**Background**

People who collect small things want to see them without losing floor space. We need a shallow cabinet with a glass door that hangs on a living-room wall, alone or in a row. It is sold flat-packed. The buyer puts it together with a screwdriver and must be able to take it apart again to move house.

**Goals**

- At least 60% of the front is clear glass, and the contents are kept free of dust.
- The front is plain, with no handle. One hand opens it.
- The door opens at least 90 degrees without touching the next cabinet.
- One shelf lets light through to the things below. It can be reset in steps of 40 mm or less.
- The shelf carries 50 N and the cabinet's floor 100 N, both spread, with at most 3 mm of sag.
- The free edge of the open door takes 150 N downwards, as when someone leans on it.

**Constraints**

- Volume: 50,000 a year.
- The range fixes the width at 600 mm and the height at 640 mm. The cabinet stands out from the wall by 250 mm at most.
- Mass: 15 kg at most, empty.
- Cabinets in a row touch. Screws join them through 5 mm holes, 37 mm behind the carcass front and 64 mm from top and bottom.
- Fittings follow the 32 mm furniture system: 5 mm holes at a pitch of 32 mm, with the first row 37 mm from the front edge.
- The buyer's wall screws are 6 mm, with 12 mm heads. Once hung, the cabinet can still be shifted 5 mm each way to line it up.
- Broken glass must crumble into small, blunt pieces.
- Use is in dry, heated rooms.

---

**What the open door does to the wall**

The shelf and floor loads are small. The hard case is someone leaning on the open door. At 90 degrees its free stile stands about 0.77 m from the wall. With the door's own 42 N and about 235 N of carcass and contents, the moment is 150 × 0.77 + 42 × 0.50 + 235 × 0.1 = 160 Nm. Upper wall screws 592 mm above the cabinet's foot must hold 160 / 0.592 = 270 N, nearly all of it on the hinge side. That corner also carries about 330 N downwards. The load therefore has to pass from the side into the wall by a short, stiff path.

**A shallow box that touches its neighbours**

The carcass is 200 mm deep. With a 2 mm gap and an 18 mm door the cabinet stands out by 220 mm. Using the full 250 mm would add about 1 kg of board and lengthen every lever.

Two sides run the full height, and a top and bottom of 564 mm fit between them, all in 18 mm MDF. Screws through the sides would be the simplest joint, but their heads would show on the outer faces. I use eight cams of 15 x 12.5 mm in the inner faces and eight 8 mm dowels. The cams pull the joints tight and release them again; the dowels carry the shear. The dowels sit 69 mm from the front and 59 mm from the rear, so a board can't go on back to front.

The 3 mm MDF back slides into 3.5 mm grooves and keeps the carcass square without fasteners.

**One framed door instead of sliding panes**

Sliding panes would open only half of the 564 mm width. A bare glass door would put the hinge forces on holes or clamps in the glass. I choose a pane in an MDF frame, 597 x 637 mm overall.

The frame is 55 mm wide. The hinge cup reaches 39.5 mm from the outer edge and the pane's slot starts at 47 mm, which leaves 7.5 mm between them. At 45 mm the slot would break into the cup. The clear opening is 487 x 527 mm, or 67% of the front.

The 4 mm toughened pane laps 6 mm into the frame. Soft TPE channels hold it in a slot 7 mm wide and 8 mm deep, so it touches nothing hard. The frame is glued up round the pane. That needs no beads, but a broken pane means a new door.

**Hinging with 3 mm between doors**

Consider a plain hidden pin at the side's inner face. The door overlaps the side by 16.5 mm, so its rear edge would swing back and strike the side after 7 degrees (16.5 × sin 7° = 2 mm). A pin at the outer corner would show. Bought four-link hinges carry the door forward as it turns and stop it at 105 degrees. The hinged edge strays sideways by an estimated 0.6 mm, inside the 1.5 mm to the side's outer face.

The hinges sit 480 mm apart. Leaning on the door pulls the top one with (150 × 559 + 42 × 288) / 480 = 200 N. Their in-line plates use screws 20 and 52 mm from the front. A cross-shaped plate would take the holes 37 mm from the front and cover the linking hole.

Each corner of the frame sees about 75 N × 280 mm (half the 559 mm lever) = 21 Nm. The inner of its two 8 x 50 mm dowels takes 21,000 / (34 + 11²/34) = 560 N, about 0.9 MPa on its glue, before counting the glued shoulder.

**Opening without a handle**

The hinge springs hold the door shut, so something must push it out. A bought push opener sits high on the right side behind the free stile. Pressing the door by 1.5 mm releases a plunger that moves it out by 30 mm, enough to get fingers behind the edge. The 2 mm door gap gives room for that press.

**A shelf that passes light**

The shelf is toughened glass, 544 x 170 x 4 mm. Under 50 N plus its own 9 N it sags 5 × 59 × 536³ / (384 × 70,000 × 907) = 1.9 mm. At 3 mm thick it would sag more than 4 mm. Loose on plain pins it could slip out and fall on someone, so four bought supports clamp it in soft-lined jaws, each with a screw on top. The clamped glass ties both ends together, which keeps the supports' 5 mm pins from working out. The open door's hinged edge reaches 8 mm into the opening. The shelf ends 10 mm short of each side, so it slides out past that edge when it is reset.

**Hanging and levelling**

A 50 mm hanging rail across the back would show behind the glass over its whole width. Two steel angles in the upper rear corners take less room. Each is screwed to a side and lies flat on the back, with an 18 mm square window over the wall screw. The 12 mm head passes through, and the 6 mm shank can then move 6 mm each way. A slotted washer goes in behind the head and clamps the angle through the back and a 6 mm pad to the wall. Two lower wall screws steady the foot. A plastic cover hides each angle, except for the ears that stop it.

**Making 50,000 a year**

Boards and frame pieces are sawn from MDF, routed and drilled, then painted with bores and glue faces masked. MDF gives clean grooves and paintable edges, at the price of mass. The sides are machined from one face only, and one side serves left and right. Edge bands (ABS) and glazing channels are extruded and cut to length, so each has one constant section. The angles come from a progressive die in 2 mm galvanised S350GD strip, and the slotted washers are punched from 3 mm strip. The covers are moulded in ABS.

Glass, hinges, opener, cams, bolts, dowels, shelf supports, hole caps and screws are bought. The fittings use standard bores.

**Order of assembly**

The factory bands the boards, glues the dowels into top and bottom, glues the pads to the back and builds the door. The buyer screws the bolts into the sides, joins top and bottom to one side, slides in the back, adds the second side and turns the cams. The angles go on, the carcass is hooked over the wall screws, and washers, levelling, the lower wall screws and covers follow. Then come the self-adhesive caps over unused linking holes, the shelf supports, the shelf, which slides in from the front and is clamped, the opener and the hinge plates. The door is hung last, standing open.

**Check against the brief**

Size is met: 600 x 640 mm, standing out 220 mm. Mass is met at 13.2 kg. Clear glass is met at 67%. The plain front is met. One-handed opening is to be tested, since the opener's 15 N has to overcome the hinge springs. The opening angle is met at 105 degrees; clearance to the next door is to be tested.

Dust is missed: the back is closed, and self-adhesive caps inside cover the linking holes that no screw uses, but the 2 mm gap round the door has no seal. The carcass front needs a soft seal that still lets the door be pressed in by 1.5 mm. Its section has to be worked out, and its way past the hinge links, which cross the gap; its push has to be tested against the hinge springs.

Shelf sag is met at 1.9 mm, and the light is met. Levels at the opener, the wall angles and the linking holes are lost. Near the floor the opener would leave one step of 128 mm, so it sits in the free holes just below the wall angle. That leaves unbroken 32 mm steps from 78 to 462 mm above the floor, so the steps are met; the hole 14 mm above it, which the linking hole cuts off from the rest, is too low to serve. Under 100 N plus its own 15 N the floor at first sags 5 × 115 × 564³ / (384 × 3,000 × 97,200) = 0.9 mm. MDF creeps, and a lasting load can treble that to about the 3 mm allowed, so the floor's sag isn't shown to be met. Its long-term sag has to be worked out with the stiffness of the end joints; if it comes out above 3 mm, the bottom needs a thicker board. The linking holes are met. The 32 mm system is met except at the corner joints, which lie off the 32 mm pitch, and at the hinge plates, which need holes of their own 20 and 52 mm from the front. Hinges on the front row would cost shelf levels, so I ask the client whether both exceptions may stay. Toughened glass meets the breakage rule. Painted MDF suits dry, heated rooms, and the processes suit 50,000 a year. Flat packing and taking apart are met.

The 5 mm shift is met, with 6 mm, when the wall screws stand 500 mm apart. Each millimetre of error in that spacing costs half a millimetre sideways, and beyond 6 mm of error the heads no longer pass the windows.

The 150 N on the door is to be tested. The glue stress looks low, but the hinge-plate screws enter the board by only 10 mm. The wall angle sees 270 × 13 / 33.3 = 105 MPa at its bend with the screw centred, and about 155 MPa at full sideways shift, which is close to where mild strip can yield. The angles are therefore of S350GD strip: 350 / 155 gives a factor of 2.3. Whether this harder strip takes the 2.5 mm inside radius without cracking must be tried.

One weak spot could hurt someone. The cabinet would tip if it stood unfixed with its door open, so the instructions, still to be written, must tell the buyer to take the door off before loosening the wall screws.

The model below still lacks the door's seal. I won't release it without one.

design.py (build123d, millimetres) builds the pieces and their assembly, and ends with product, the parts list, where each made piece names the folder of its shop programs.

FILE: design.py
"""Flat-pack wall cabinet with a framed glass door and a glass shelf."""
from math import sqrt

from build123d import *


# Carcass. Boards lie with the inner face on z = 0; y runs from the front edge to the wall.
WIDTH, DEPTH, HEIGHT = 600, 200, 640
BOARD = 18
BAND, BAND_EASE = 1, 0.4  # ABS edge band, drawn as the edge bander leaves it, trimmed flush
INNER_W, INNER_H = WIDTH - 2 * BOARD, HEIGHT - 2 * BOARD
SIDE_L = HEIGHT - 2 * BAND
PITCH, ROW_EDGE, ROW_COUNT = 32, 37, 19  # System 32 hole rows
ROW_D, ROW_DEPTH = 5, 12
ROWS_Y = (ROW_EDGE, DEPTH - ROW_EDGE)
ROW_END = PITCH * (ROW_COUNT - 1) / 2
LINK_X = ROW_END - PITCH  # these holes of the front row go through, for screws that link cabinets
BACK_T, BACK_PLAY = 3, 1
GROOVE_Y, GROOVE_W, GROOVE_DEPTH = 191, 3.5, 6
BACK_W, BACK_H = INNER_W + 2 * GROOVE_DEPTH - BACK_PLAY, INNER_H + 2 * GROOVE_DEPTH - BACK_PLAY
WALL_D, WALL_X, WALL_Z = 8, 264, 260  # for the buyer's two lower 6 mm wall screws and washers, which steady the foot
PAD, PAD_T = 30, DEPTH - GROOVE_Y - BACK_T  # pads fill the room between back and wall under all four wall screws

# Corner joints: 15 x 12.5 cams on 34 mm bolts, and 8 x 30 dowels
JOINT_Z = 8  # bolts and dowels lie this far under the inner face
JOINT_X = INNER_H / 2 + JOINT_Z
CAM_D, CAM_H, CAM_REACH = 15, 12.5, 34
CAM_HOLLOW, CAM_THROW, CAM_SLOT = 5, 1, 3.8
BOLT_D, BOLT_THREAD, BOLT_PILOT, BOLT_IN, BOLT_BALL = 7.8, 5, 3.5, 11, 3.25
DOWEL_D, DOWEL_L, DOWEL_IN, DOWEL_ROOM, DOWEL_PLAY = 8, 30, 11, 1, 0.05
DOWELS_Y = (69, 141)  # unequal from the edges, so that top and bottom don't go on back to front

# Door. Frame pieces lie with the rear face on z = 0 and the outer edge on y = 0.
DOOR_W, DOOR_H, DOOR_GAP = 597, 637, 2
FRAME, EASE = 55, 1.5
SIGHT_W, SIGHT_H = DOOR_W - 2 * FRAME, DOOR_H - 2 * FRAME
PANE_LAP, GLASS = 6, 4
PANE_W, PANE_H = SIGHT_W + 2 * PANE_LAP, SIGHT_H + 2 * PANE_LAP
SLOT_W, SLOT_DEPTH, SLOT_R = 7, 8, 14  # for the pane in its strips; it runs out at the cutter's radius
SLOT_Y, STILE_SLOT = FRAME - SLOT_DEPTH, PANE_H - 10
STRIP_H, STRIP_FLOOR, STRIP_RIB_Y, STRIP_SQUEEZE, STRIP_LEAD = 7.5, 1.2, 5, 0.35, 0.7
FRAME_DOWELS, FRAME_DOWEL_L = (11, 34), 50  # from the outer edge of a rail

# Concealed four-link hinge, 35 mm cup with screws at 45 x 9.5, full overlay.
# Its x runs from the side's inner face, its y from the carcass front.
HINGE_Z = LINK_X - PITCH / 2
CUP_D, CUP_DEPTH, CUP_EDGE, CUP_PLAY = 35, 13, 22, 0.5
CUP_X = CUP_EDGE - (DOOR_W - INNER_W) / 2
CUP_SCREWS, CUP_SCREW_IN, CUP_FLANGE = 45, 9.5, 1.5
CUP_SCREW_D, CUP_SCREW_L, CUP_PILOT, CUP_PILOT_DEPTH = 3.5, 15, 2.5, 14.5
# The links carry the door forward as it turns: its edge strays 0.6 sideways, and stays inside the side's outer face.
INNER_LINK = ((11.5, 1), (-1.5, -3.5), (-6, -2.5))  # pin in the arm, knee, pin in the cup
OUTER_LINK = ((16.5, -5), (-0.5, -12), (-3.5, -6.5))
HINGE_PIN, EYE_D, LINK_W, LINK_T, HINGE_PLAY = 2.4, 4.2, 11.3, 2, 0.1
ARM_W, ARM_T, ARM_TOP, ARM_LOW, ARM_TAIL = 14, 1.3, 20, 6, 80
POCKET_L, POCKET_W, CUP_RIM = 29.5, ARM_W + 1, 0.5  # in the cup
PLATE_HOLES = (20, 20 + PITCH)  # in-line plate, standard 20 / 32 holes: it leaves the linking holes free
PLATE_T, PLATE_W, PLATE_H, PLATE_LIP, POST_L = 3, 16, 12, 2, 12
OVERLAY_Y, FOOT_D, FOOT_T = 32, 7, 1.5  # the arm's front fixing
LOCK_Y, LOCK_D, LOCK_HEAD, KEY_SLIDE = 63, 4, 8, 10  # its rear one
HINGE_SET = 2  # slots set the door's height and depth by this either way
OPEN = 162  # the door's turn on its inner link, which swings 57 the other way: the door opens 105
EURO_D, EURO_L, EURO_HOLE = 6.3, 13, 6.5  # Euro screws go into 5 mm holes

# Push opener, in the front row of the right side; its latch and spring lie inside it
OPENER_Z, OPENER_BODY, OPENER_FRONT, OPENER_L = HINGE_Z - PITCH, 12, 4, 70
PLUNGER_D, PLUNGER_HEAD, OPENER_NOSE = 6, 8, 3
OPENER_PUSH, OPENER_STROKE = 1.5, 30  # pressed in by the first, it unlatches and comes out by the second

# Shelf, clamped in supports in the middle holes of the rows
SHELF_W, SHELF_D = 544, 170  # short enough to slide out past the open door's hinged edge
SHELF_Z = 3.5  # its underside lies this far above the holes' axis
SUPPORT_L, SUPPORT_W, SUPPORT_H, SUPPORT_WALL, LINER_T = 18, 12, 18, 8, 1
SUPPORT_SCREW_X, SUPPORT_HEAD_D, SUPPORT_HEAD_H = 14, 6, 2
PIN_IN, PIN_PLAY = 9, 0.05

# Self-adhesive caps close the linking holes from inside, where no screw uses them
HOLE_CAP_D, HOLE_CAP_T = 13, 0.5  # they clear the hinge plates

# Wall bracket, its slotted washer and its cover; x runs from the side's inner face
BRACKET_Z, BRACKET_FRONT = ROW_END - PITCH / 2, 151
BRACKET_T, BRACKET_R, BRACKET_H, BRACKET_CORNER = 2, 2.5, 50, 3
WINDOW_X, WINDOW = 32, 18  # passes the 12 mm head of a 6 mm wall screw, and lets the cabinet shift by 6 each way
HANGER_D, HANGER_PAD = 24, 56  # hole in the back, and pad, behind the window
HANGER_X = INNER_W / 2 - WINDOW_X
WASHER_D, WASHER_T, WASHER_SLOT = 36, 3, 6.5
EAR_X, EAR_L, EAR_H, NOTCH_R = 59.5, 5.5, 3, 1  # the cover lies between the side and these ears
NOTCH_Y, NOTCH_L, NOTCH_DEPTH = 172, 6, 2  # its barbs click into these
COVER_T, COVER_BARB, COVER_PLAY, COVER_DRAFT, COVER_GRIP = 2, 0.7, 0.25, 0.5, (24, 10)
COVER_L, COVER_ROOM = EAR_X - 2 * COVER_PLAY, 3 * COVER_PLAY
COVER_EDGE, COVER_FRONT, COVER_TIP = BRACKET_H / 2 + COVER_ROOM, BRACKET_FRONT - COVER_ROOM, GROOVE_Y - 0.1

UP, DOWN = (Align.CENTER, Align.CENTER, Align.MIN), (Align.CENTER, Align.CENTER, Align.MAX)
HANG = (Align.CENTER, Align.MIN, Align.MAX)


def grooved_board(length):
    with BuildPart() as board:
        with Locations((0, BAND)):
            Box(length, DEPTH - BAND, BOARD, align=HANG)
        with Locations((0, GROOVE_Y)):
            Box(length, GROOVE_W, GROOVE_DEPTH, align=HANG, mode=Mode.SUBTRACT)
    return board.part


def plate_holes():
    return [(x, y) for x in (-HINGE_Z, HINGE_Z) for y in PLATE_HOLES]


def make_side():
    with BuildPart() as side:
        add(grooved_board(SIDE_L))
        with Locations([(0, y) for y in ROWS_Y]), GridLocations(PITCH, 0, ROW_COUNT, 1):
            Hole(ROW_D / 2, ROW_DEPTH)
        with Locations(plate_holes()):
            Hole(ROW_D / 2, ROW_DEPTH)
        with Locations((-LINK_X, ROW_EDGE), (LINK_X, ROW_EDGE)):
            Hole(ROW_D / 2)
        with Locations([(x, y) for x in (-JOINT_X, JOINT_X) for y in ROWS_Y]):
            Hole(BOLT_PILOT / 2, ROW_DEPTH)
        with Locations([(x, y) for x in (-JOINT_X, JOINT_X) for y in DOWELS_Y]):
            Hole(DOWEL_D / 2, DOWEL_IN + DOWEL_ROOM)
    return side.part


def panel_ends(ys):
    """Places on both end faces of a top or bottom, z pointing out of the board."""
    return [Pos(s * INNER_W / 2, y, -JOINT_Z) * Rot(0, s * 90, 0) for s in (-1, 1) for y in ys]


def make_panel():
    """Top and bottom."""
    with BuildPart() as panel:
        add(grooved_board(INNER_W))
        with Locations((0, DEPTH / 2)), GridLocations(INNER_W - 2 * CAM_REACH, DEPTH - 2 * ROW_EDGE, 2, 2):
            Hole(CAM_D / 2, CAM_H)
        with Locations(panel_ends(ROWS_Y)):
            Hole(DOWEL_D / 2, CAM_REACH)
        with Locations(panel_ends(DOWELS_Y)):
            Hole(DOWEL_D / 2, DOWEL_L - DOWEL_IN + DOWEL_ROOM)
    return panel.part


def band_section():
    return [(BAND, 0), (BAND_EASE, 0), (0, -BAND_EASE), (0, BAND_EASE - BOARD), (BAND_EASE, -BOARD), (BAND, -BOARD)]


def profile(section, length):
    with BuildPart() as cut_length:
        with BuildSketch(Plane.YZ):
            Polygon(*section, align=None)
        extrude(amount=length / 2, both=True)
    return cut_length.part


def make_side_band():
    return profile(band_section(), HEIGHT)


def make_panel_band():
    return profile(band_section(), INNER_W)


def make_end_band():
    return profile(band_section(), DEPTH - BAND)


def back_holes():
    """Diameter and places of the upper, then the lower holes; y points down."""
    return [(HANGER_D, [(x, -BRACKET_Z) for x in (-HANGER_X, HANGER_X)]), (WALL_D, [(x, WALL_Z) for x in (-WALL_X, WALL_X)])]


def make_back():
    with BuildPart() as back:
        Box(BACK_W, BACK_H, BACK_T, align=UP)
        for dia, places in back_holes():
            with Locations(places):
                Hole(dia / 2)
    return back.part


def pad(size, hole):
    with BuildPart() as block:
        Box(size, size, PAD_T, align=DOWN)
        Hole(hole / 2)
    return block.part


def make_hanger_pad():
    return pad(HANGER_PAD, HANGER_D)


def make_wall_pad():
    return pad(PAD, WALL_D)


def frame_moulding(length, slot_length):
    """A frame piece with eased edges and the pane's slot in its inner edge."""
    with BuildPart() as moulding:
        Box(length, FRAME, BOARD, align=HANG)
        fillet(moulding.edges().filter_by(Axis.X), EASE)
        with BuildSketch(Plane.XY.offset(-BOARD / 2)), Locations((0, SLOT_Y + SLOT_R)):
            SlotCenterToCenter(slot_length, 2 * SLOT_R)
        extrude(amount=SLOT_W / 2, both=True, mode=Mode.SUBTRACT)
    return moulding.part


def stile_dowels():
    return [Pos(s * (DOOR_H / 2 - d), FRAME, -BOARD / 2) * Rot(-90, 0, 0) for s in (-1, 1) for d in FRAME_DOWELS]


def rail_dowels():
    return [Pos(s * SIGHT_W / 2, d, -BOARD / 2) * Rot(0, s * 90, 0) for s in (-1, 1) for d in FRAME_DOWELS]


def cup_screws():
    return [(x + s * CUP_SCREWS / 2, CUP_EDGE + CUP_SCREW_IN) for x in (-HINGE_Z, HINGE_Z) for s in (-1, 1)]


def make_stile():
    with BuildPart() as stile:
        add(frame_moulding(DOOR_H, STILE_SLOT))
        with Locations(stile_dowels()):
            Hole(DOWEL_D / 2, FRAME_DOWEL_L / 2 + DOWEL_ROOM)
    return stile.part


def make_hinge_stile():
    with BuildPart() as stile:
        add(make_stile())
        with Locations((-HINGE_Z, CUP_EDGE), (HINGE_Z, CUP_EDGE)):
            Hole(CUP_D / 2, CUP_DEPTH)
        with Locations(cup_screws()):
            Hole(CUP_PILOT / 2, CUP_PILOT_DEPTH)
    return stile.part


def make_rail():
    with BuildPart() as rail:
        add(frame_moulding(SIGHT_W, SIGHT_W))
        with Locations(rail_dowels()):
            Hole(DOWEL_D / 2, FRAME_DOWEL_L / 2 + DOWEL_ROOM)
    return rail.part


def strip_section():
    """A soft U round the pane's edge: its heel leads it in, a bead centres the pane and two ribs grip it; y from the slot's floor."""
    face, wall = GLASS / 2, SLOT_W / 2
    half = [(0, wall - STRIP_LEAD), (3 * STRIP_LEAD, wall), (STRIP_H, wall), (STRIP_H, face),
            (STRIP_RIB_Y + 1, face), (STRIP_RIB_Y, face - STRIP_SQUEEZE), (STRIP_RIB_Y - 1, face),
            (STRIP_FLOOR, face), (STRIP_FLOOR, 0.6), (SLOT_DEPTH - PANE_LAP, 0.3)]
    return half + [(y, -z) for y, z in reversed(half)]


def make_stile_strip():
    return profile(strip_section(), SIGHT_H)


def make_rail_strip():
    return profile(strip_section(), SIGHT_W)


def make_bracket():
    """One angle serves left and right. Its window hooks over a wall screw that is set first; it lies flat on the back."""
    inside = GROOVE_Y - BRACKET_T
    with BuildPart() as bracket:
        with BuildSketch() as section:
            Polygon((0, BRACKET_FRONT), (BRACKET_T, BRACKET_FRONT), (BRACKET_T, inside), (EAR_X, inside),
                    (EAR_X, GROOVE_Y), (0, GROOVE_Y), align=None)
            fillet(section.vertices().sort_by_distance((0, GROOVE_Y))[0], BRACKET_R + BRACKET_T)
            fillet(section.vertices().sort_by_distance((BRACKET_T, inside))[0], BRACKET_R)
        extrude(amount=BRACKET_H / 2, both=True)
        fillet(bracket.edges().filter_by(Axis.X).group_by(Axis.Y)[0], BRACKET_CORNER)
        with BuildSketch(Plane.XZ.offset(-GROOVE_Y)), Locations((EAR_X + EAR_L / 2, 0)):
            RectangleRounded(EAR_L, BRACKET_H + 2 * EAR_H, NOTCH_R)
        extrude(amount=BRACKET_T)
        with BuildSketch(Plane.XZ.offset(-GROOVE_Y)), Locations((WINDOW_X, 0)):
            RectangleRounded(WINDOW, WINDOW, BRACKET_CORNER)
        extrude(amount=BRACKET_T, mode=Mode.SUBTRACT)
        with BuildSketch(Plane.YZ):
            with Locations((ROWS_Y[1], 0)), GridLocations(0, PITCH, 1, 2):
                Circle(EURO_HOLE / 2)
            with Locations((NOTCH_Y + NOTCH_L / 2, 0)), GridLocations(0, BRACKET_H, 1, 2):
                RectangleRounded(NOTCH_L, 2 * NOTCH_DEPTH, NOTCH_R)
        extrude(amount=BRACKET_T, mode=Mode.SUBTRACT)
    return bracket.part


def make_slotted_washer():
    """Slides in behind the wall screw's head and spans the window; once the cabinet is level, the screw clamps it."""
    with BuildPart() as washer:
        with BuildSketch():
            Circle(WASHER_D / 2)
            with Locations((0, -WASHER_D / 4)):
                SlotCenterToCenter(WASHER_D / 2, WASHER_SLOT, rotation=90, mode=Mode.SUBTRACT)
        extrude(amount=WASHER_T)
    return washer.part


def cover_block():
    """The cover's outside. It is open to the side at z = 0."""
    with BuildPart() as block:
        with BuildSketch() as outline:
            with Locations((0, COVER_TIP)):
                Rectangle(2 * (COVER_EDGE + COVER_T), COVER_TIP - COVER_FRONT + COVER_T, align=(Align.CENTER, Align.MAX))
            fillet(outline.vertices().group_by(Axis.Y)[0], 1.5 * COVER_T)
        extrude(amount=COVER_L, taper=COVER_DRAFT)
    return block.part


def make_cover():
    """Hides the bracket up to its ears. Its barbs slope both ways, so that a finger in the notch of its end wall draws it off."""
    edge, barb, inside = COVER_EDGE, BRACKET_H / 2 - COVER_BARB, GROOVE_Y - BRACKET_T
    with BuildPart() as cover:
        add(cover_block())
        with BuildSketch() as room:
            with BuildLine():
                Polyline((0, COVER_FRONT), (edge, COVER_FRONT), (edge, NOTCH_Y - COVER_ROOM), (barb, NOTCH_Y + COVER_BARB),
                         (barb, NOTCH_Y + 1.5), (edge, NOTCH_Y + 4.5), (edge, inside), (edge + 2, inside + 4), (0, inside + 4))
                mirror(about=Plane.YZ)
            make_face()
            fillet(room.vertices().group_by(Axis.Y)[0].filter_by(lambda v: abs(v.X) > barb), COVER_T / 2)
        extrude(amount=COVER_L + 1, taper=COVER_DRAFT, mode=Mode.SUBTRACT)
        with BuildSketch(Plane.XY.offset(COVER_L)), Locations((0, inside - COVER_PLAY)):
            Rectangle(2 * edge, inside - COVER_FRONT, align=(Align.CENTER, Align.MAX))
            RectangleRounded(COVER_GRIP[0], 2 * COVER_GRIP[1], 5, mode=Mode.SUBTRACT)
        extrude(amount=-COVER_T)
    return cover.part


# Bought parts


def make_glass(width, height):
    with BuildPart() as glass:
        Box(width, height, GLASS, align=UP)
    return glass.part


def make_dowel(length):
    with BuildPart() as dowel:
        Cylinder((DOWEL_D - DOWEL_PLAY) / 2, length)
        chamfer(dowel.edges().filter_by(GeomType.CIRCLE), 1)
    return dowel.part


def make_cam():
    """Drawn locked, with the bolt coming from +x; half a turn back, its mouth faces the bolt."""
    with BuildPart() as cam:
        Cylinder(CAM_D / 2 - 0.05, CAM_H, align=DOWN)
        with Locations((-CAM_THROW, 0, -CAM_H)):
            Cylinder(CAM_HOLLOW, CAM_H - 3.5, align=UP, mode=Mode.SUBTRACT)
        with Locations((0, -BOLT_BALL, -JOINT_Z)):
            Box(CAM_D, CAM_D, CAM_SLOT, align=(Align.CENTER, Align.MIN, Align.CENTER), mode=Mode.SUBTRACT)
        with Locations((-CAM_D / 2, 0, -CAM_H)):
            Box(CAM_D, 2 * BOLT_BALL + 0.5, CAM_H - 4, align=UP, mode=Mode.SUBTRACT)
        for angle in (0, 90):
            Box(7, 1.4, 2.5, rotation=(0, 0, angle), align=DOWN, mode=Mode.SUBTRACT)
    return cam.part


def make_cam_bolt():
    """The shoulder on z = 0 seats on the side; the ball bears on both lips of the cam's slot."""
    ball = CAM_REACH + CAM_THROW - CAM_HOLLOW + sqrt(BOLT_BALL**2 - (CAM_SLOT / 2) ** 2)
    with BuildPart() as bolt:
        Cylinder(BOLT_THREAD / 2, BOLT_IN, align=UP)
        Cylinder(BOLT_D / 2, CAM_REACH - CAM_D / 2 - 2, align=DOWN)
        Cylinder(CAM_SLOT / 2 - 0.2, ball, align=DOWN)
        with Locations((0, 0, -ball)):
            Sphere(BOLT_BALL)
    return bolt.part


def make_screw(d, length, head_d, head_h):
    with BuildPart() as screw:
        Cylinder(head_d / 2, head_h, align=UP)
        fillet(screw.edges().sort_by(Axis.Z)[-1], head_h / 2)
        Cylinder(d / 2, length, align=DOWN)
        with Locations((0, 0, head_h)):
            for angle in (0, 90):
                Box(head_d / 2, 1, head_h * 0.6, rotation=(0, 0, angle), align=DOWN, mode=Mode.SUBTRACT)
    return screw.part


def make_cup_screw():
    r = CUP_SCREW_D / 2
    with BuildPart() as screw:
        with BuildSketch(Plane.XZ):
            Polygon((0, 0), (0, -CUP_SCREW_L), (r, 4.2 - CUP_SCREW_L), (r, -r), (2 * r, 0), align=None)
        revolve(axis=Axis.Z)
        for angle in (0, 90):
            Box(2 * r, 0.8, 1.2, rotation=(0, 0, angle), align=DOWN, mode=Mode.SUBTRACT)
    return screw.part


def make_hinge_cup():
    """Collars on its pins locate the links, and so carry the door's weight."""
    rear, pins = Plane.XZ.offset(DOOR_GAP), (INNER_LINK[2], OUTER_LINK[2])
    with BuildPart() as cup:
        with BuildSketch(rear.offset(-CUP_RIM)), Locations((CUP_X, 0)):
            Circle((CUP_D - CUP_PLAY) / 2)
        extrude(amount=CUP_RIM + CUP_DEPTH - CUP_PLAY)
        with BuildSketch(rear), Locations((CUP_X + CUP_SCREW_IN, 0)):
            SlotCenterToCenter(CUP_SCREWS, 17, rotation=90)
        extrude(amount=-CUP_FLANGE)
        with BuildSketch(Plane.XZ), Locations((CUP_X + 0.25, 0)):
            Rectangle(POCKET_L, POCKET_W)
        extrude(amount=DOOR_GAP + CUP_DEPTH - 1.5, mode=Mode.SUBTRACT)
        with Locations([Pos(CUP_X + CUP_SCREW_IN, CUP_FLANGE - DOOR_GAP, s * CUP_SCREWS / 2) * Rot(-90, 0, 0) for s in (-1, 1)]):
            CounterSinkHole(2, CUP_SCREW_D, CUP_FLANGE, counter_sink_angle=90)
        add(make_hinge_link(INNER_LINK, POCKET_W).rotate(Axis(pins[0], (0, 0, 1)), OPEN), mode=Mode.SUBTRACT)  # the face on which the link stops
        with Locations(pins):
            Cylinder(EYE_D / 2 - HINGE_PLAY, POCKET_W + 4)
            Cylinder(EYE_D / 2, LINK_W + HINGE_PLAY, mode=Mode.SUBTRACT)
            Cylinder(HINGE_PIN / 2, POCKET_W)
    return cup.part


def make_hinge_link(points, width=LINK_W):
    with BuildPart() as link:
        with BuildSketch():
            for a, b in zip(points, points[1:]):
                SlotCenterPoint((Vector(a) + Vector(b)) / 2, b, LINK_T)
            with Locations(points[0], points[2]):
                Circle(EYE_D / 2)
                Circle((HINGE_PIN + HINGE_PLAY) / 2, mode=Mode.SUBTRACT)
        extrude(amount=width / 2, both=True)
    return link.part

def make_hinge_arm():
    """A channel. Its keyhole drops over the lock screw; as it slides home, the foot of its overlay screw hooks into the plate."""
    top, web, pins = PLATE_H + ARM_T, ARM_TOP - ARM_T, (INNER_LINK[0], OUTER_LINK[0])
    with BuildPart() as arm:
        with BuildSketch():
            Polygon(pins[1], (ARM_TOP - 0.5, pins[1][1]), (ARM_TOP, 2), (ARM_TOP, 26), (top, 46), (top, ARM_TAIL), (ARM_LOW, ARM_TAIL),
                    (ARM_LOW, 20), (pins[0][0] - 2.5, pins[0][1]), align=None)
            with Locations(pins):
                Circle(3)
        extrude(amount=ARM_W / 2, both=True)
        with BuildSketch():
            Polygon((0, -14), (ARM_TOP + 1, -14), (ARM_TOP + 1, 2), (web, 2), (web, 26), (PLATE_H, 46), (PLATE_H, ARM_TAIL), (0, ARM_TAIL), align=None)
        extrude(amount=ARM_W / 2 - ARM_T, both=True, mode=Mode.SUBTRACT)
        with BuildSketch(Plane.YZ):
            SlotCenterPoint((LOCK_Y + HINGE_SET, 0), (LOCK_Y - HINGE_SET, 0), LOCK_D + 0.2)
            with Locations((LOCK_Y + KEY_SLIDE, 0)):
                Circle(LOCK_HEAD / 2 + 0.3)
            with Locations([(y, 0) for y in PLATE_HOLES]):  # a screwdriver reaches the plate's screws
                Circle(4)
        extrude(amount=ARM_TOP, mode=Mode.SUBTRACT)
        with Locations(pins):
            Cylinder(HINGE_PIN / 2, ARM_W)
        with Locations(Plane.YZ.offset(PLATE_H - PLATE_LIP)), Locations((OVERLAY_Y, 0)):  # overlay screw
            Cylinder(FOOT_D / 2, FOOT_T, align=DOWN)
            Cylinder(LOCK_D / 2, PLATE_LIP + HINGE_PLAY, align=UP)
        with BuildSketch(Plane.YZ.offset(PLATE_H + HINGE_PLAY)), Locations((OVERLAY_Y, 0)):
            Circle(FOOT_D / 2)
        extrude(amount=8)
    return arm.part

def make_hinge_plate():
    """The front post has a T-slot for the arm's foot, the rear one the thread for the lock screw."""
    front, rear, post = PLATE_HOLES[0] - PLATE_W / 2, LOCK_Y + POST_L / 2, (Align.MIN, Align.CENTER, Align.CENTER)
    with BuildPart() as plate:
        with BuildSketch(Plane.YZ):
            with Locations(((front + rear) / 2, 0)):
                RectangleRounded(rear - front, PLATE_W, 2)
            with Locations([(y, 0) for y in PLATE_HOLES]):
                SlotCenterToCenter(2 * HINGE_SET, EURO_HOLE, rotation=90, mode=Mode.SUBTRACT)
        extrude(amount=PLATE_T)
        with Locations((0, OVERLAY_Y), (0, LOCK_Y)):
            Box(PLATE_H, POST_L, LINK_W, align=post)
        with Locations((PLATE_H - PLATE_LIP - FOOT_T - HINGE_PLAY, OVERLAY_Y)):
            Box(FOOT_T + HINGE_PLAY, POST_L, FOOT_D + 0.4, align=post, mode=Mode.SUBTRACT)
            Box(PLATE_H, POST_L, LOCK_D + 0.2, align=post, mode=Mode.SUBTRACT)
        with Locations(Plane.YZ.offset(PLATE_H)), Locations((LOCK_Y, 0)):
            Hole(LOCK_D / 2, PLATE_H - 2)
    return plate.part


def along_opener(y):
    """A place on the opener's axis, z pointing to the wall."""
    return Pos(OPENER_BODY / 2, y) * Rot(-90, 0, 0)


def make_opener():
    with BuildPart() as opener:
        with BuildSketch(Plane.YZ), Locations((ROW_EDGE, 0)):
            SlotCenterToCenter(PITCH, 14, rotation=90)
            with GridLocations(0, PITCH, 1, 2):
                Circle(EURO_HOLE / 2, mode=Mode.SUBTRACT)
        extrude(amount=PLATE_T)
        with Locations(along_opener(OPENER_FRONT)):
            Box(OPENER_BODY, OPENER_BODY, OPENER_L, align=UP)
            Cylinder(PLUNGER_D / 2 + 0.1, OPENER_NOSE, align=UP, mode=Mode.SUBTRACT)
        with Locations(along_opener(OPENER_FRONT + OPENER_NOSE)):
            Cylinder(PLUNGER_HEAD / 2 + 0.1, OPENER_L - OPENER_NOSE, align=UP, mode=Mode.SUBTRACT)
    return opener.part


def make_plunger():
    """Drawn latched, with the shut door on its soft tip."""
    collar = OPENER_FRONT + OPENER_NOSE + OPENER_STROKE
    with BuildPart() as plunger:
        with Locations(along_opener(-DOOR_GAP)):
            Cylinder(PLUNGER_HEAD / 2, DOOR_GAP + OPENER_FRONT - OPENER_PUSH, align=UP)
            Cylinder(PLUNGER_D / 2, DOOR_GAP + collar, align=UP)
        with Locations(along_opener(collar)):
            Cylinder(PLUNGER_HEAD / 2, 10, align=UP)
    return plunger.part


def make_shelf_support():
    """Drawn with its screw tight. Its x runs from the side's inner face; the jaw is open to the front, for the shelf to slide in."""
    centre, inward = SHELF_Z + GLASS / 2, (Align.MIN, Align.CENTER)
    with BuildPart() as support:
        with BuildSketch(Plane.XZ):
            with Locations((0, centre)):
                Rectangle(SUPPORT_L, SUPPORT_H, align=inward)
            with Locations((SUPPORT_WALL, centre)):
                Rectangle(SUPPORT_L, GLASS + 2 * LINER_T, align=inward, mode=Mode.SUBTRACT)
        extrude(amount=SUPPORT_W / 2, both=True)
        with Locations(Plane.YZ):
            Cylinder((ROW_D - PIN_PLAY) / 2, PIN_IN, align=DOWN)
        with Locations((SUPPORT_SCREW_X, 0, centre + SUPPORT_H / 2)):
            Cylinder(SUPPORT_HEAD_D / 2, SUPPORT_HEAD_H, align=UP)
        with Locations((SUPPORT_SCREW_X, 0, centre + SUPPORT_H / 2 + SUPPORT_HEAD_H)):
            Box(SUPPORT_HEAD_D, 1, SUPPORT_HEAD_H / 2, align=DOWN, mode=Mode.SUBTRACT)
    return support.part


def make_support_liner():
    """A soft U round the shelf's edge, in the support's jaw."""
    centre, inward = SHELF_Z + GLASS / 2, (Align.MIN, Align.CENTER)
    with BuildPart() as liner:
        with BuildSketch(Plane.XZ):
            with Locations((SUPPORT_WALL, centre)):
                Rectangle(SUPPORT_L - SUPPORT_WALL, GLASS + 2 * LINER_T, align=inward)
            with Locations((SUPPORT_WALL + LINER_T, centre)):
                Rectangle(SUPPORT_L, GLASS, align=inward, mode=Mode.SUBTRACT)
        extrude(amount=SUPPORT_W / 2, both=True)
    return liner.part


def make_hole_cap():
    with BuildPart() as cap:
        Cylinder(HOLE_CAP_D / 2, HOLE_CAP_T, align=UP)
    return cap.part


if __name__ == "__main__":
    middle = Pos(0, 0, HEIGHT / 2)
    sides = [middle * Rot(0, a, 0) * Pos(0, 0, -INNER_W / 2) for a in (90, -90)]  # left, right
    panels = [middle * Rot(0, a, 0) * Pos(0, 0, -INNER_H / 2) for a in (0, 180)]  # bottom, top
    door = middle * Pos(0, -DOOR_GAP, 0) * Rot(-90, 0, 0)
    stiles = [door * Rot(0, 0, a) * Pos(0, -DOOR_W / 2) for a in (-90, 90)]
    rails = [door * Rot(0, 0, a) * Pos(0, -DOOR_H / 2) for a in (180, 0)]
    hinges = [middle * Pos(-INNER_W / 2, 0, z) for z in (-HINGE_Z, HINGE_Z)]
    brackets = [middle * Pos(0, 0, BRACKET_Z) * Rot(0, a, 0) * Pos(-INNER_W / 2, 0, 0) for a in (0, 180)]
    cams = [p * Pos(s * (INNER_W / 2 - CAM_REACH), y) * Rot(0, 0, 90 - s * 90) for p in panels for s in (-1, 1) for y in ROWS_Y]
    supports = [middle * Pos(x, y) * Rot(0, 0, a) for x, a in ((-INNER_W / 2, 0), (INNER_W / 2, 180)) for y in ROWS_Y]
    back = middle * Pos(0, GROOVE_Y) * Rot(-90, 0, 0)
    to_x = Rot(0, 90, 0)
    opener = middle * Pos(INNER_W / 2, 0, OPENER_Z) * Rot(0, 180, 0)  # just below the wall bracket, where it costs no shelf level between others
    upper, lower = (places for _, places in back_holes())
    euro_screw = make_screw(EURO_D, EURO_L, 9, 2.4)

    assembly = Compound(children=[
        *[s * make_side() for s in sides],  # Side
        *[p * make_panel() for p in panels],  # Panel
        *[s * make_side_band() for s in sides],  # Side band
        *[p * make_panel_band() for p in panels],  # Panel band
        *[s * Pos(0, (DEPTH + BAND) / 2) * Rot(0, 0, a) * Pos(0, -HEIGHT / 2) * make_end_band() for s in sides for a in (90, -90)],  # End band
        back * make_back(),  # Back-1
        *[back * Pos(x, y, BACK_T + PAD_T) * make_hanger_pad() for x, y in upper],  # Hanger pad
        *[back * Pos(x, y, BACK_T + PAD_T) * make_wall_pad() for x, y in lower],  # Wall pad
        *[p * end * make_cam_bolt() for p in panels for end in panel_ends(ROWS_Y)],  # Cam bolt
        *[c * make_cam() for c in cams],  # Cam
        *[p * end * Pos(0, 0, DOWEL_IN - DOWEL_L / 2) * make_dowel(DOWEL_L) for p in panels for end in panel_ends(DOWELS_Y)],  # Dowel
        *[b * make_bracket() for b in brackets],  # Wall bracket
        *[b * Pos(BRACKET_T, ROWS_Y[1], s * PITCH / 2) * to_x * euro_screw for b in brackets for s in (-1, 1)],  # Euro screw
        *[middle * Pos(x, GROOVE_Y - BRACKET_T, BRACKET_Z) * Rot(90, 0, 0) * make_slotted_washer() for x in (-HANGER_X, HANGER_X)],  # Slotted washer
        *[b * Pos(COVER_PLAY, 0) * to_x * make_cover() for b in brackets],  # Bracket cover
        *[s * Pos(x, ROW_EDGE) * make_hole_cap() for s in sides for x in (-LINK_X, LINK_X)],  # Hole cap
        *[p * make_shelf_support() for p in supports],  # Shelf support
        *[p * make_support_liner() for p in supports],  # Support liner
        middle * Pos(0, DEPTH / 2, SHELF_Z) * make_glass(SHELF_W, SHELF_D),  # Shelf-1
        stiles[0] * make_hinge_stile(),  # Hinge stile-1
        stiles[1] * make_stile(),  # Stile-1
        *[r * make_rail() for r in rails],  # Rail
        *[r * end * make_dowel(FRAME_DOWEL_L) for r in rails for end in rail_dowels()],  # Frame dowel
        door * Pos(0, 0, -(BOARD + GLASS) / 2) * make_glass(PANE_W, PANE_H),  # Pane-1
        *[s * Pos(0, SLOT_Y, -BOARD / 2) * make_stile_strip() for s in stiles],  # Stile strip
        *[r * Pos(0, SLOT_Y, -BOARD / 2) * make_rail_strip() for r in rails],  # Rail strip
        *[h * make_hinge_plate() for h in hinges],  # Hinge plate
        *[h * Pos(PLATE_T, y) * to_x * euro_screw for h in hinges for y in PLATE_HOLES],  # Euro screw
        *[h * Pos(PLATE_H + ARM_T, LOCK_Y) * to_x * make_screw(LOCK_D, 8, LOCK_HEAD, 3.1) for h in hinges],  # Lock screw
        *[h * make_hinge_arm() for h in hinges],  # Hinge arm
        *[h * make_hinge_link(INNER_LINK) for h in hinges],  # Inner link
        *[h * make_hinge_link(OUTER_LINK) for h in hinges],  # Outer link
        *[h * make_hinge_cup() for h in hinges],  # Hinge cup
        *[stiles[0] * Pos(x, y, CUP_FLANGE) * make_cup_screw() for x, y in cup_screws()],  # Cup screw
        opener * make_opener(),  # Push opener-1
        opener * make_plunger(),  # Plunger-1
        *[opener * Pos(PLATE_T, ROW_EDGE, s * PITCH / 2) * to_x * euro_screw for s in (-1, 1)],  # Euro screw
    ])

    def copies(name, *numbers):
        return [f"{name}-{n}" for n in numbers]

    def put(names, way, travel):
        return {"put": names, "from": way, "travel": travel}

    def pivot(point):
        return {"at": [point[0] - INNER_W / 2, point[1], HEIGHT / 2 - HINGE_Z], "axis": [0, 0, 1]}

    def made(folder, material, finish):
        return {"folder": folder, "material": material, "finish": finish}

    LEFT, RIGHT, FRONT, REAR, BELOW, ABOVE = [-1, 0, 0], [1, 0, 0], [0, -1, 0], [0, 1, 0], [0, 0, -1], [0, 0, 1]
    FOIL, PLASTIC = "#2b2624 paint", "#2b2624 plastic"
    HINGE = {"bought": "concealed hinge 35 mm, 105 degrees, full overlay, self-closing, keyhole slide-on", "material": "steel", "finish": "nickel"}
    OPENER = {"bought": f"push opener for self-closing hinges, {OPENER_PUSH} mm release, {OPENER_STROKE} mm stroke, 15 N, wing plate 37 / 32",
              "material": "acetal", "finish": "dark grey plastic"}
    PRESSED = -0.42  # the door's joint when the plunger is pressed home
    SHELF_SUPPORT = f"clamping shelf support for {GLASS} mm glass, 5 mm pin, soft liner, screw on top"
    strips = copies("Stile strip", 1, 2) + copies("Rail strip", 1, 2)
    pads = copies("Hanger pad", 1, 2) + copies("Wall pad", 1, 2)
    frame = ["Hinge stile-1", "Stile-1", "Rail-1", "Rail-2"]

    product = {
        "name": "Wall cabinet with glass door",
        "yearly": 50000,
        "pieces": {
            "Side": made("side", "MDF", FOIL),
            "Panel": made("panel", "MDF", FOIL),
            "Back": made("back", "MDF", FOIL),
            "Hanger pad": made("hanger_pad", "MDF", FOIL),
            "Wall pad": made("wall_pad", "MDF", FOIL),
            "Side band": made("side_band", "ABS", PLASTIC),
            "Panel band": made("panel_band", "ABS", PLASTIC),
            "End band": made("end_band", "ABS", PLASTIC),
            "Hinge stile": made("hinge_stile", "MDF", FOIL),
            "Stile": made("stile", "MDF", FOIL),
            "Rail": made("rail", "MDF", FOIL),
            "Stile strip": made("stile_strip", "TPE", "black rubber"),
            "Rail strip": made("rail_strip", "TPE", "black rubber"),
            "Wall bracket": made("wall_bracket", "galvanised steel S350GD", "zinc steel"),
            "Slotted washer": made("slotted_washer", "galvanised steel DX51D", "zinc steel"),
            "Bracket cover": made("bracket_cover", "ABS", PLASTIC),
            "Pane": {"bought": f"toughened glass {PANE_W} x {PANE_H} x {GLASS}", "material": "glass", "finish": "clear"},
            "Shelf": {"bought": f"toughened glass {SHELF_W} x {SHELF_D} x {GLASS}, edges polished", "material": "glass", "finish": "clear green"},
            "Dowel": {"bought": "fluted beech dowel 8 x 30", "material": "beech", "finish": "beech"},
            "Frame dowel": {"bought": "fluted beech dowel 8 x 50", "material": "beech", "finish": "beech"},
            "Cam": {"bought": "cam lock 15 x 12.5", "material": "zinc", "finish": "zinc"},
            "Cam bolt": {"bought": "cam lock bolt 34 mm, wood thread 5 x 11", "material": "steel", "finish": "zinc steel",
                         "threads": [{"male": True, "d": BOLT_THREAD, "pitch": -2, "from": [0, 0, 0], "to": [0, 0, BOLT_IN]}]},
            "Euro screw": {"bought": "Euro screw 6.3 x 13", "material": "steel", "finish": "nickel",
                           "threads": [{"male": True, "d": EURO_D, "pitch": -2, "from": [0, 0, 0], "to": [0, 0, -EURO_L]}]},
            "Cup screw": {"bought": "WOOD 3.5x15"},
            "Lock screw": {"bought": "ISO7045 M4x8"},
            "Push opener": OPENER, "Plunger": OPENER,
            "Hole cap": {"bought": f"self-adhesive cover cap {HOLE_CAP_D} mm", "material": "ABS", "finish": PLASTIC},
            "Shelf support": {"bought": SHELF_SUPPORT, "material": "zinc", "finish": "nickel"},
            "Support liner": {"bought": SHELF_SUPPORT, "material": "TPU", "finish": "light grey rubber"},
            "Hinge plate": {"bought": "hinge mounting plate, in-line, 20 / 32", "material": "zinc", "finish": "nickel", "grams": 20,
                            "threads": [{"male": False, "d": LOCK_D, "pitch": 0.7, "from": [PLATE_H, LOCK_Y, 0], "to": [2, LOCK_Y, 0]}]},
            "Hinge arm": HINGE, "Inner link": HINGE, "Outer link": HINGE, "Hinge cup": {**HINGE, "grams": 25},
        },
        "bodies": {
            "carcass": ["Side-1"],
            "inner links": copies("Inner link", 1, 2),
            "outer links": copies("Outer link", 1, 2),
            "door": frame + strips + ["Pane-1"] + copies("Frame dowel", *range(1, 9)) + copies("Hinge cup", 1, 2) + copies("Cup screw", 1, 2, 3, 4),
            "plunger": ["Plunger-1"],
        },
        "joins": [
            *[[f"{board} band-{n}", f"{board}-{n}", "glue"] for board in ("Side", "Panel") for n in (1, 2)],
            *[[f"End band-{n + 1}", f"Side-{n // 2 + 1}", "glue"] for n in range(4)],
            *[[f"Dowel-{n + 1}", f"Panel-{n // 4 + 1}", "glue"] for n in range(8)],  # glued in at the factory; dry in the sides
            *[[name, "Back-1", "glue"] for name in pads],
            *[[rail, stile, "glue"] for rail in frame[2:] for stile in frame[:2]],
            *[[f"Frame dowel-{n + 1}", piece, "glue"] for n in range(8) for piece in (f"Rail-{n // 4 + 1}", frame[n in (0, 1, 6, 7)])],
            *[[strip, "Pane-1", "clamp"] for strip in strips],  # soft ribs, which the slot's walls press on the glass
            *[[f"Bracket cover-{n}", f"Wall bracket-{n}", "snap"] for n in (1, 2)],
            *[[f"Support liner-{n}", f"Shelf support-{n}", "glue"] for n in (1, 2, 3, 4)],
            *[["Shelf-1", liner, "rests"] for liner in copies("Support liner", 1, 2, 3, 4)],  # and the supports' screws press on it from above
            *[[f"Hole cap-{n}", f"Side-{(n + 1) // 2}", "glue"] for n in (1, 2, 3, 4)],  # self-adhesive; they peel off
        ],
        "joints": [
            # The links are swung by the door, through the loop
            {"name": "inner link", "type": "hinge", "on": "carcass", "moves": "inner links", **pivot(INNER_LINK[0]), "range": [-0.3, 59.7]},
            {"name": "outer link", "type": "hinge", "on": "carcass", "moves": "outer links", **pivot(OUTER_LINK[0]), "range": [-0.3, 44]},
            # The hinges' springs draw the door shut over the last 25 degrees and hold it there; beyond, it swings freely
            {"name": "door", "type": "hinge", "on": "inner links", "moves": "door", **pivot(INNER_LINK[2]), "axis": BELOW,
             "range": [PRESSED, OPEN], "holds_by": ["Hinge arm-1", "Inner link-1"]},
            {"name": "opener", "type": "slide", "on": "carcass", "moves": "plunger", "at": list((opener * along_opener(OPENER_FRONT)).position),
             "axis": FRONT, "range": [-OPENER_PUSH, OPENER_STROKE]},
        ],
        "loops": [{"between": ["outer links", "door"], **pivot(OUTER_LINK[2])}],
        "followers": [{"joint": "opener", "between": ["Plunger-1", "Stile-1"], "toward": 1}],
        "stops": [{"joint": "door", "at": PRESSED, "between": ["Stile-1", "Plunger-1"]},
                  {"joint": "door", "at": OPEN, "between": ["Hinge cup-1", "Inner link-1"]}],
        "order": [
            {"group": "left side", "steps": [
                {"put": ["Side-1"]}, put(["End band-1"], BELOW, 10), put(["End band-2"], ABOVE, 10), put(["Side band-1"], FRONT, 10),
                put(copies("Cam bolt", 1, 2, 7, 8), RIGHT, 20)]},
            {"group": "right side", "steps": [
                {"put": ["Side-2"]}, put(["End band-3"], ABOVE, 10), put(["End band-4"], BELOW, 10), put(["Side band-2"], FRONT, 10),
                put(copies("Cam bolt", 3, 4, 5, 6), LEFT, 20)]},
            {"group": "bottom", "steps": [
                {"put": ["Panel-1"]}, put(["Panel band-1"], FRONT, 10), put(copies("Dowel", 1, 2), LEFT, 30), put(copies("Dowel", 3, 4), RIGHT, 30)]},
            {"group": "top", "steps": [
                {"put": ["Panel-2"]}, put(["Panel band-2"], FRONT, 10), put(copies("Dowel", 7, 8), LEFT, 30), put(copies("Dowel", 5, 6), RIGHT, 30)]},
            {"group": "back", "steps": [{"put": ["Back-1"]}, put(pads, REAR, 10)]},
            {"group": "door", "steps": [
                {"put": ["Pane-1"]}, *[put([strip], way, 20) for strip, way in zip(strips, (LEFT, RIGHT, BELOW, ABOVE))],
                put(["Rail-1"], BELOW, 20), put(["Rail-2"], ABOVE, 20),
                put(copies("Frame dowel", 3, 4, 5, 6), LEFT, 30), put(["Hinge stile-1"], LEFT, 30),
                put(copies("Frame dowel", 1, 2, 7, 8), RIGHT, 30), put(["Stile-1"], RIGHT, 30),
                *[put([f"{part}-{n}" for part in ("Hinge cup", "Inner link", "Outer link", "Hinge arm")], REAR, 30) for n in (1, 2)],
                put(copies("Cup screw", 1, 2, 3, 4), REAR, 30)]},
            {"put": ["@left side"]}, put(["@bottom"], RIGHT, 50), put(["@top"], RIGHT, 50), put(["@back"], RIGHT, 600), put(["@right side"], RIGHT, 50),
            *[{**put([f"Cam-{n + 1}"], ABOVE if n < 4 else BELOW, 20),
               "turn": {"at": list(c.position), "axis": ABOVE if n < 4 else BELOW, "angle": -180}} for n, c in enumerate(cams)],
            put(copies("Wall bracket", 1, 2), FRONT, 220), put(copies("Euro screw", 1, 2), RIGHT, 30), put(copies("Euro screw", 3, 4), LEFT, 30),
            put(copies("Slotted washer", 1, 2), FRONT, 220),  # the carcass hangs on the buyer's wall screws by now, which aren't drawn
            put(copies("Bracket cover", 1, 2), FRONT, 220),
            put(copies("Hole cap", 1, 2), RIGHT, 20), put(copies("Hole cap", 3, 4), LEFT, 20),
            *[put([f"Shelf support-{n}", f"Support liner-{n}"], RIGHT if n < 3 else LEFT, 30) for n in (1, 2, 3, 4)],  # the rear pins pass the front supports
            put(["Shelf-1"], FRONT, 220),  # the supports' screws are tightened then
            put(["Push opener-1", "Plunger-1"], LEFT, 20), put(copies("Euro screw", 9, 10), LEFT, 30),
            put(copies("Hinge plate", 1, 2), RIGHT, 20), put(copies("Euro screw", 5, 6, 7, 8), RIGHT, 30), put(copies("Lock screw", 1, 2), RIGHT, 20),
            # The door is hung standing open, and the lock screws are tightened then
            {"put": ["@door"], "path": [[0, -KEY_SLIDE, 0], [5, 0, 0], [0, -120, 0]]},
        ],
        "show": [{"move": {"door": PRESSED}, "seconds": 0.4}, {"move": {"door": OPEN}, "seconds": 2.4}, {"move": {"door": OPEN}, "seconds": 0.6},
                 {"move": {"door": PRESSED}, "seconds": 2.4}, {"move": {"door": 0}, "seconds": 0.2}],
        "carries": [{"on": ["Shelf-1"], "newtons": 50}, {"on": ["Panel-1"], "newtons": 100}],
        "stands": False,  # it hangs on the wall; standing free, it would tip with the door open
        "mounted": copies("Wall bracket", 1, 2) + copies("Slotted washer", 1, 2),  # the buyer's wall screws clamp both to the wall
        "spec": {"size": [WIDTH, DEPTH + DOOR_GAP + BOARD, HEIGHT], "grams": 13200,
                 "loads": [{"on": "Stile-1", "newtons": 150, "way": BELOW, "at": [(DOOR_W - FRAME) / 2, -DOOR_GAP - BOARD / 2, (HEIGHT + DOOR_H) / 2]}]},
    }
